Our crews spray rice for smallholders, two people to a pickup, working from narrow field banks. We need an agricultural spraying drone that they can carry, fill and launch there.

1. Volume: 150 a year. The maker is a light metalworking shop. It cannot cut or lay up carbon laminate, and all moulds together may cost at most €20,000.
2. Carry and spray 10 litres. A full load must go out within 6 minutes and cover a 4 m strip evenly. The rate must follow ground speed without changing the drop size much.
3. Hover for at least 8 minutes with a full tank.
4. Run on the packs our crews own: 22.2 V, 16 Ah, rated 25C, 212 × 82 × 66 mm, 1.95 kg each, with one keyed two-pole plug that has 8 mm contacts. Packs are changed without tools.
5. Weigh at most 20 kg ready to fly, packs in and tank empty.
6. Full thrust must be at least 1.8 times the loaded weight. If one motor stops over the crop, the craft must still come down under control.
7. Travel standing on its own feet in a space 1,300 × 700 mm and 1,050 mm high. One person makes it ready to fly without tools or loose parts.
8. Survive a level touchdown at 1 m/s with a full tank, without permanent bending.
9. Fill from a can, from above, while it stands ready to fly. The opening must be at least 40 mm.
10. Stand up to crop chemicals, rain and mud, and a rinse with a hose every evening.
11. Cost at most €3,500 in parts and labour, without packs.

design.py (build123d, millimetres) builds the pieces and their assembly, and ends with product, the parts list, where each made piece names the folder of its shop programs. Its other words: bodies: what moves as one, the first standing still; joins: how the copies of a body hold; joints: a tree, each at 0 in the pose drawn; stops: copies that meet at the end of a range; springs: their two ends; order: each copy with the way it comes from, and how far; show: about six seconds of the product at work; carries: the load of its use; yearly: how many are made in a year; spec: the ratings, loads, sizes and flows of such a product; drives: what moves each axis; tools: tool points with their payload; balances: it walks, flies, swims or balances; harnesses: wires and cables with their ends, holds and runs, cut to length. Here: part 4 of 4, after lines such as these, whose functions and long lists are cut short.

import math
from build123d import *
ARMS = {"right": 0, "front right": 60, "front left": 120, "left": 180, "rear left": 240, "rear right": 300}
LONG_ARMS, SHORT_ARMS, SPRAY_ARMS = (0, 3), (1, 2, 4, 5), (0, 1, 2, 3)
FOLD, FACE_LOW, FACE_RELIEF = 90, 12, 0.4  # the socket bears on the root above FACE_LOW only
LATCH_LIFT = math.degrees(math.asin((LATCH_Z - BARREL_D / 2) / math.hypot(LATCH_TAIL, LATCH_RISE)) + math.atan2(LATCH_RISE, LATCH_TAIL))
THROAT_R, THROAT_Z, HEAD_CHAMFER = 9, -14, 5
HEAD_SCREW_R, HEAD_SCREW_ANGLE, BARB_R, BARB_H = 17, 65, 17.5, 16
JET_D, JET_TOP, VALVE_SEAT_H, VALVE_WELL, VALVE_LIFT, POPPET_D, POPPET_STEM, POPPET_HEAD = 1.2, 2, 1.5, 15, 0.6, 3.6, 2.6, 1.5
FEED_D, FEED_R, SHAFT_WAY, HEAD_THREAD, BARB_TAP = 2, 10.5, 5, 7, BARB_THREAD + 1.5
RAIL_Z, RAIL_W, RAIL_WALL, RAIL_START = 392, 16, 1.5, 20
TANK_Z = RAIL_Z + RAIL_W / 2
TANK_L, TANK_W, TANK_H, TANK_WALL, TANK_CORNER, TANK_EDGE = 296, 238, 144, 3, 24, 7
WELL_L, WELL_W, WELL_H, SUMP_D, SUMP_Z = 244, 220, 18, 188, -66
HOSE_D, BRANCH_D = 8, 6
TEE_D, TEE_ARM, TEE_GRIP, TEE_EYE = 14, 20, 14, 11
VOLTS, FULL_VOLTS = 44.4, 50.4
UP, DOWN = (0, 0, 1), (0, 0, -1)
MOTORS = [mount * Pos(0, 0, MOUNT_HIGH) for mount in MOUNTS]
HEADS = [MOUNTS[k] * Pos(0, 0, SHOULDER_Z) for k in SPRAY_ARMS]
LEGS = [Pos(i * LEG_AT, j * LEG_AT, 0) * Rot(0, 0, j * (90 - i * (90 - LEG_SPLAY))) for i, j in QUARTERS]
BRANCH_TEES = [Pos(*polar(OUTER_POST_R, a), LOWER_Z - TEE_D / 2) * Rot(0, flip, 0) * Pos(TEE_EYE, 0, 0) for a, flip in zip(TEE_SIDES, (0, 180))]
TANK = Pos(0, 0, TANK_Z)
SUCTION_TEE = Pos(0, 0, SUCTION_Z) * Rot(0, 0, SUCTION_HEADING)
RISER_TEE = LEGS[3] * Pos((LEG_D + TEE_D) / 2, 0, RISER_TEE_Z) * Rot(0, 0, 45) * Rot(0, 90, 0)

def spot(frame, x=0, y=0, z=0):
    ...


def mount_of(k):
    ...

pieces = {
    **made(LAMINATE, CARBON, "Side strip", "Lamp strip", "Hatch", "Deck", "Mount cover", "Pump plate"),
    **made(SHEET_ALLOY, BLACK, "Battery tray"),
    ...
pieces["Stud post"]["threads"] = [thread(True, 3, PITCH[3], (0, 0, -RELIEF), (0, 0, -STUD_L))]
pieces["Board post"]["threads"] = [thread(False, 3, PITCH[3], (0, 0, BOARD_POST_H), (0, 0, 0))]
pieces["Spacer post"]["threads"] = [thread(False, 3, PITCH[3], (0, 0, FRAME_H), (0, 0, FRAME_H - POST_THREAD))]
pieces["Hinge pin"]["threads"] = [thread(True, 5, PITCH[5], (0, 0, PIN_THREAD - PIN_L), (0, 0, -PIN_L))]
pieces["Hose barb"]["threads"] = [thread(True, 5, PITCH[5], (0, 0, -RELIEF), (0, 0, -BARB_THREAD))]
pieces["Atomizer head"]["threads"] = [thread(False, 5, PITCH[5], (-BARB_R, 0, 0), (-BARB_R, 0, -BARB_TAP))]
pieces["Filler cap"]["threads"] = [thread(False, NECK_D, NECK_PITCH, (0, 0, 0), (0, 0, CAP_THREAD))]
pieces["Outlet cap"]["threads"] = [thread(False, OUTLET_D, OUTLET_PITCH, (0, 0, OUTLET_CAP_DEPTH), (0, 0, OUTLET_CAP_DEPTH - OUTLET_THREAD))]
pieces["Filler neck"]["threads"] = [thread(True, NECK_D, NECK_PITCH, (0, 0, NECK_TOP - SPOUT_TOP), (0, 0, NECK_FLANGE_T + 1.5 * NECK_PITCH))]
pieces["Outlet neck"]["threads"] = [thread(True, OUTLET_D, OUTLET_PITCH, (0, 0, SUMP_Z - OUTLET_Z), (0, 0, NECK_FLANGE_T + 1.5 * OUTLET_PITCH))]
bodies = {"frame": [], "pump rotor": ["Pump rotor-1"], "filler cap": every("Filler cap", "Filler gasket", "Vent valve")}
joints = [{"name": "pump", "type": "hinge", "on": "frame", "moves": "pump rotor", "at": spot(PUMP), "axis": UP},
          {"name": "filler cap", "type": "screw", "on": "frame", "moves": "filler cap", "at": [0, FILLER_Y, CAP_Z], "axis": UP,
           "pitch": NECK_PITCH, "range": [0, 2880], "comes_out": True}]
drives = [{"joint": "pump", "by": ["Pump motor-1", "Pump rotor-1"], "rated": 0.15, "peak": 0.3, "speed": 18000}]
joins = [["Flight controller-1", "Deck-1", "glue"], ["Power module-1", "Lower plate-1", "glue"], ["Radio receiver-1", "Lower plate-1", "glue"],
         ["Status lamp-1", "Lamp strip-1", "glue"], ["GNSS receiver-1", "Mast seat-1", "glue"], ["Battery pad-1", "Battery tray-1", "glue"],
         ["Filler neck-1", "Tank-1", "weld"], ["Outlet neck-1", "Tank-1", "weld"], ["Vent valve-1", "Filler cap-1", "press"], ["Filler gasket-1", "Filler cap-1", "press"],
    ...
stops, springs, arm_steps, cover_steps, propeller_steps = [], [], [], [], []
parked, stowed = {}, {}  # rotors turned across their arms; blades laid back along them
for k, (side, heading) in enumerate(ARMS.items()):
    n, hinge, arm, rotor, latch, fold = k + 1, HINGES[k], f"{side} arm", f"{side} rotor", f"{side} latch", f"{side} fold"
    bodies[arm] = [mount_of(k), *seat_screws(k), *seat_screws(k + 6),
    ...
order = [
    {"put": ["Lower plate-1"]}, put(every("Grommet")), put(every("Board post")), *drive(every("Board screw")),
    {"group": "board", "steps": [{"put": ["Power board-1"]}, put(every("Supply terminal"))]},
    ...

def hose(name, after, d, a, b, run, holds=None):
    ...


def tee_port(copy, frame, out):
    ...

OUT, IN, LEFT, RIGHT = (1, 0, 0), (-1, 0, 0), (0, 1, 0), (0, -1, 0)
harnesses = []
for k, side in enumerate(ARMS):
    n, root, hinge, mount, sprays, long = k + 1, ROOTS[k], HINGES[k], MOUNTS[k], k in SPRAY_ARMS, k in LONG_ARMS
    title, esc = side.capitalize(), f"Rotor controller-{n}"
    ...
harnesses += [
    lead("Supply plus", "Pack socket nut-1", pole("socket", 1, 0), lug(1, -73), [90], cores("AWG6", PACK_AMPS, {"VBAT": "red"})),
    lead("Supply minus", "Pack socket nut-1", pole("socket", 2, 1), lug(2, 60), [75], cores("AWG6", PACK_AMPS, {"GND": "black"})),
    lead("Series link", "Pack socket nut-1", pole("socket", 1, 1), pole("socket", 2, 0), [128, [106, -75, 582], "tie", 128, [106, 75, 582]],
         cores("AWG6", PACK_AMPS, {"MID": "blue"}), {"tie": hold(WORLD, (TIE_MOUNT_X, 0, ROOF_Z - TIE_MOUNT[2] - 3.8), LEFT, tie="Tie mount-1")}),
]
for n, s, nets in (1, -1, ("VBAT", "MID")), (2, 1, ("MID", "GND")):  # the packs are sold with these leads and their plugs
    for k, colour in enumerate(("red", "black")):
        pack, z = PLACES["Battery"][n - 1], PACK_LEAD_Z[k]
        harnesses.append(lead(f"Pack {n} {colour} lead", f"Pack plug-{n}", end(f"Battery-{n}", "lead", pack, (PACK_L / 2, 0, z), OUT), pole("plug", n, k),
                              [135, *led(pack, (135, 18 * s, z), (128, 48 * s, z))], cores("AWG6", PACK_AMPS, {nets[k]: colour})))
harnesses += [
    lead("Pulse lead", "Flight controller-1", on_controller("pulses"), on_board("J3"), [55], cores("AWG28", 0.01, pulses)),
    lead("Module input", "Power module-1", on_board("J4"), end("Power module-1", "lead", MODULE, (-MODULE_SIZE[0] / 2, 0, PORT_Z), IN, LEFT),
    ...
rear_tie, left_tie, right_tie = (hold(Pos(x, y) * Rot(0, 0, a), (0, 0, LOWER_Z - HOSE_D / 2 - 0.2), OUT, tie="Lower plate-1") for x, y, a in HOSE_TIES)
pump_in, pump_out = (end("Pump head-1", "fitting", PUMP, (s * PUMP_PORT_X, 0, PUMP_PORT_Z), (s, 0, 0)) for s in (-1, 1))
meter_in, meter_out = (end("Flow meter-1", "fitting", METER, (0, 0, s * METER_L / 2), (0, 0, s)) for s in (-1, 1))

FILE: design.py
harnesses += [
    hose("Suction hose", "Tee tie-1", HOSE_D, tee_port("Hose tee-1", SUCTION_TEE, OUT), pump_in, [218, [12, -45, 249], [-25, -95, 244], [-62, -148, 239]]),
    hose("Pressure hose", "Tee tie-1", HOSE_D, pump_out, meter_in, [155, [110, -156, 240]]),
    hose("Riser hose", "Tee tie-1", HOSE_D, meter_out, tee_port("Hose tee-2", RISER_TEE, OUT), [123, spot(LEGS[3], 21, 0, RAIL_Z)]),
    hose("Right main hose", "Leg screw-4", HOSE_D, tee_port("Hose tee-2", RISER_TEE, UP), tee_port("Branch tee-1", BRANCH_TEES[0], RIGHT),
         [148, [188, -124, 502], [182, -90, 534], "tie", 107], {"tie": right_tie}),
    hose("Left main hose", "Leg screw-4", HOSE_D, tee_port("Hose tee-2", RISER_TEE, IN), tee_port("Branch tee-2", BRANCH_TEES[1], RIGHT),
         [182, [130, -168, 535], [70, -170, 541], "rear", 274, [-70, -164, 541], [-146, -154, 537], [-169, -105, 541], "side", 107], {"rear": rear_tie, "side": left_tie}),
]

latches, folds = [f"{side} latch" for side in ARMS], [f"{side} fold" for side in ARMS]
spinning = {f"{side} rotor": (-1) ** k * 1440 for k, side in enumerate(ARMS)}
spraying = {"pump": 1440, **{f"{side} atomizer": -2880 for k, side in enumerate(ARMS) if k in SPRAY_ARMS}}
valves = [f"{side} valve" for k, side in enumerate(ARMS) if k in SPRAY_ARMS]

product = {
    "name": "Crop-spraying drone, 10 litres",
    "yearly": 150,
    "pieces": pieces,
    "bodies": bodies,
    "joins": joins,
    "joints": joints,
    "stops": stops,
    "springs": springs,
    "drives": drives,
    "tools": [{"on": "Tank-1", "at": [0, 0, TANK_Z + TANK_H / 2], "payload_kg": 10}],
    "balances": True,
    "order": order,
    "harnesses": harnesses,
    "show": [{"move": {**spinning, **spraying, **dict.fromkeys(valves, VALVE_LIFT)}, "seconds": 3, "steady": True},
             {"move": {**{rotor: spinning[rotor] + angle for rotor, angle in parked.items()}, **stowed, **dict.fromkeys(latches, LATCH_LIFT),
                       **dict.fromkeys(valves, 0)}, "seconds": 1},
             {"move": dict.fromkeys(folds, FOLD), "seconds": 1.2},
             {"move": dict.fromkeys(folds, 0), "seconds": 1.2},
             {"move": dict.fromkeys([*stowed, *latches], 0), "seconds": 0.6}],
    "carries": [{"on": ["Tank-1"], "newtons": 100}],
    "spec": {"grams": 16700, "volts": VOLTS, "watts": 3900, "run_hours": 0.16,
             "flows": [{"of": "water", "bar": 0.02, "in": spot(TANK, z=SUMP_Z), "out": spot(SUCTION_TEE, TEE_ARM - 2), "bore": 3.5},
                       {"of": "water", "bar": 3.5, "in": spot(HEADS[0], -BARB_R, 0, BARB_H - 2), "out": spot(HEADS[0], -FEED_R - 1, 0, THROAT_Z + THROAT_R - FEED_R + 1),
                        "open": {valves[0]: VALVE_LIFT}, "shut": {valves[0]: 0}}],
             "loads": [{"on": mount_of(k), "newtons": 95, "way": UP, "at": spot(MOTORS[k])} for k in (0, 1)]},  # full thrust
}
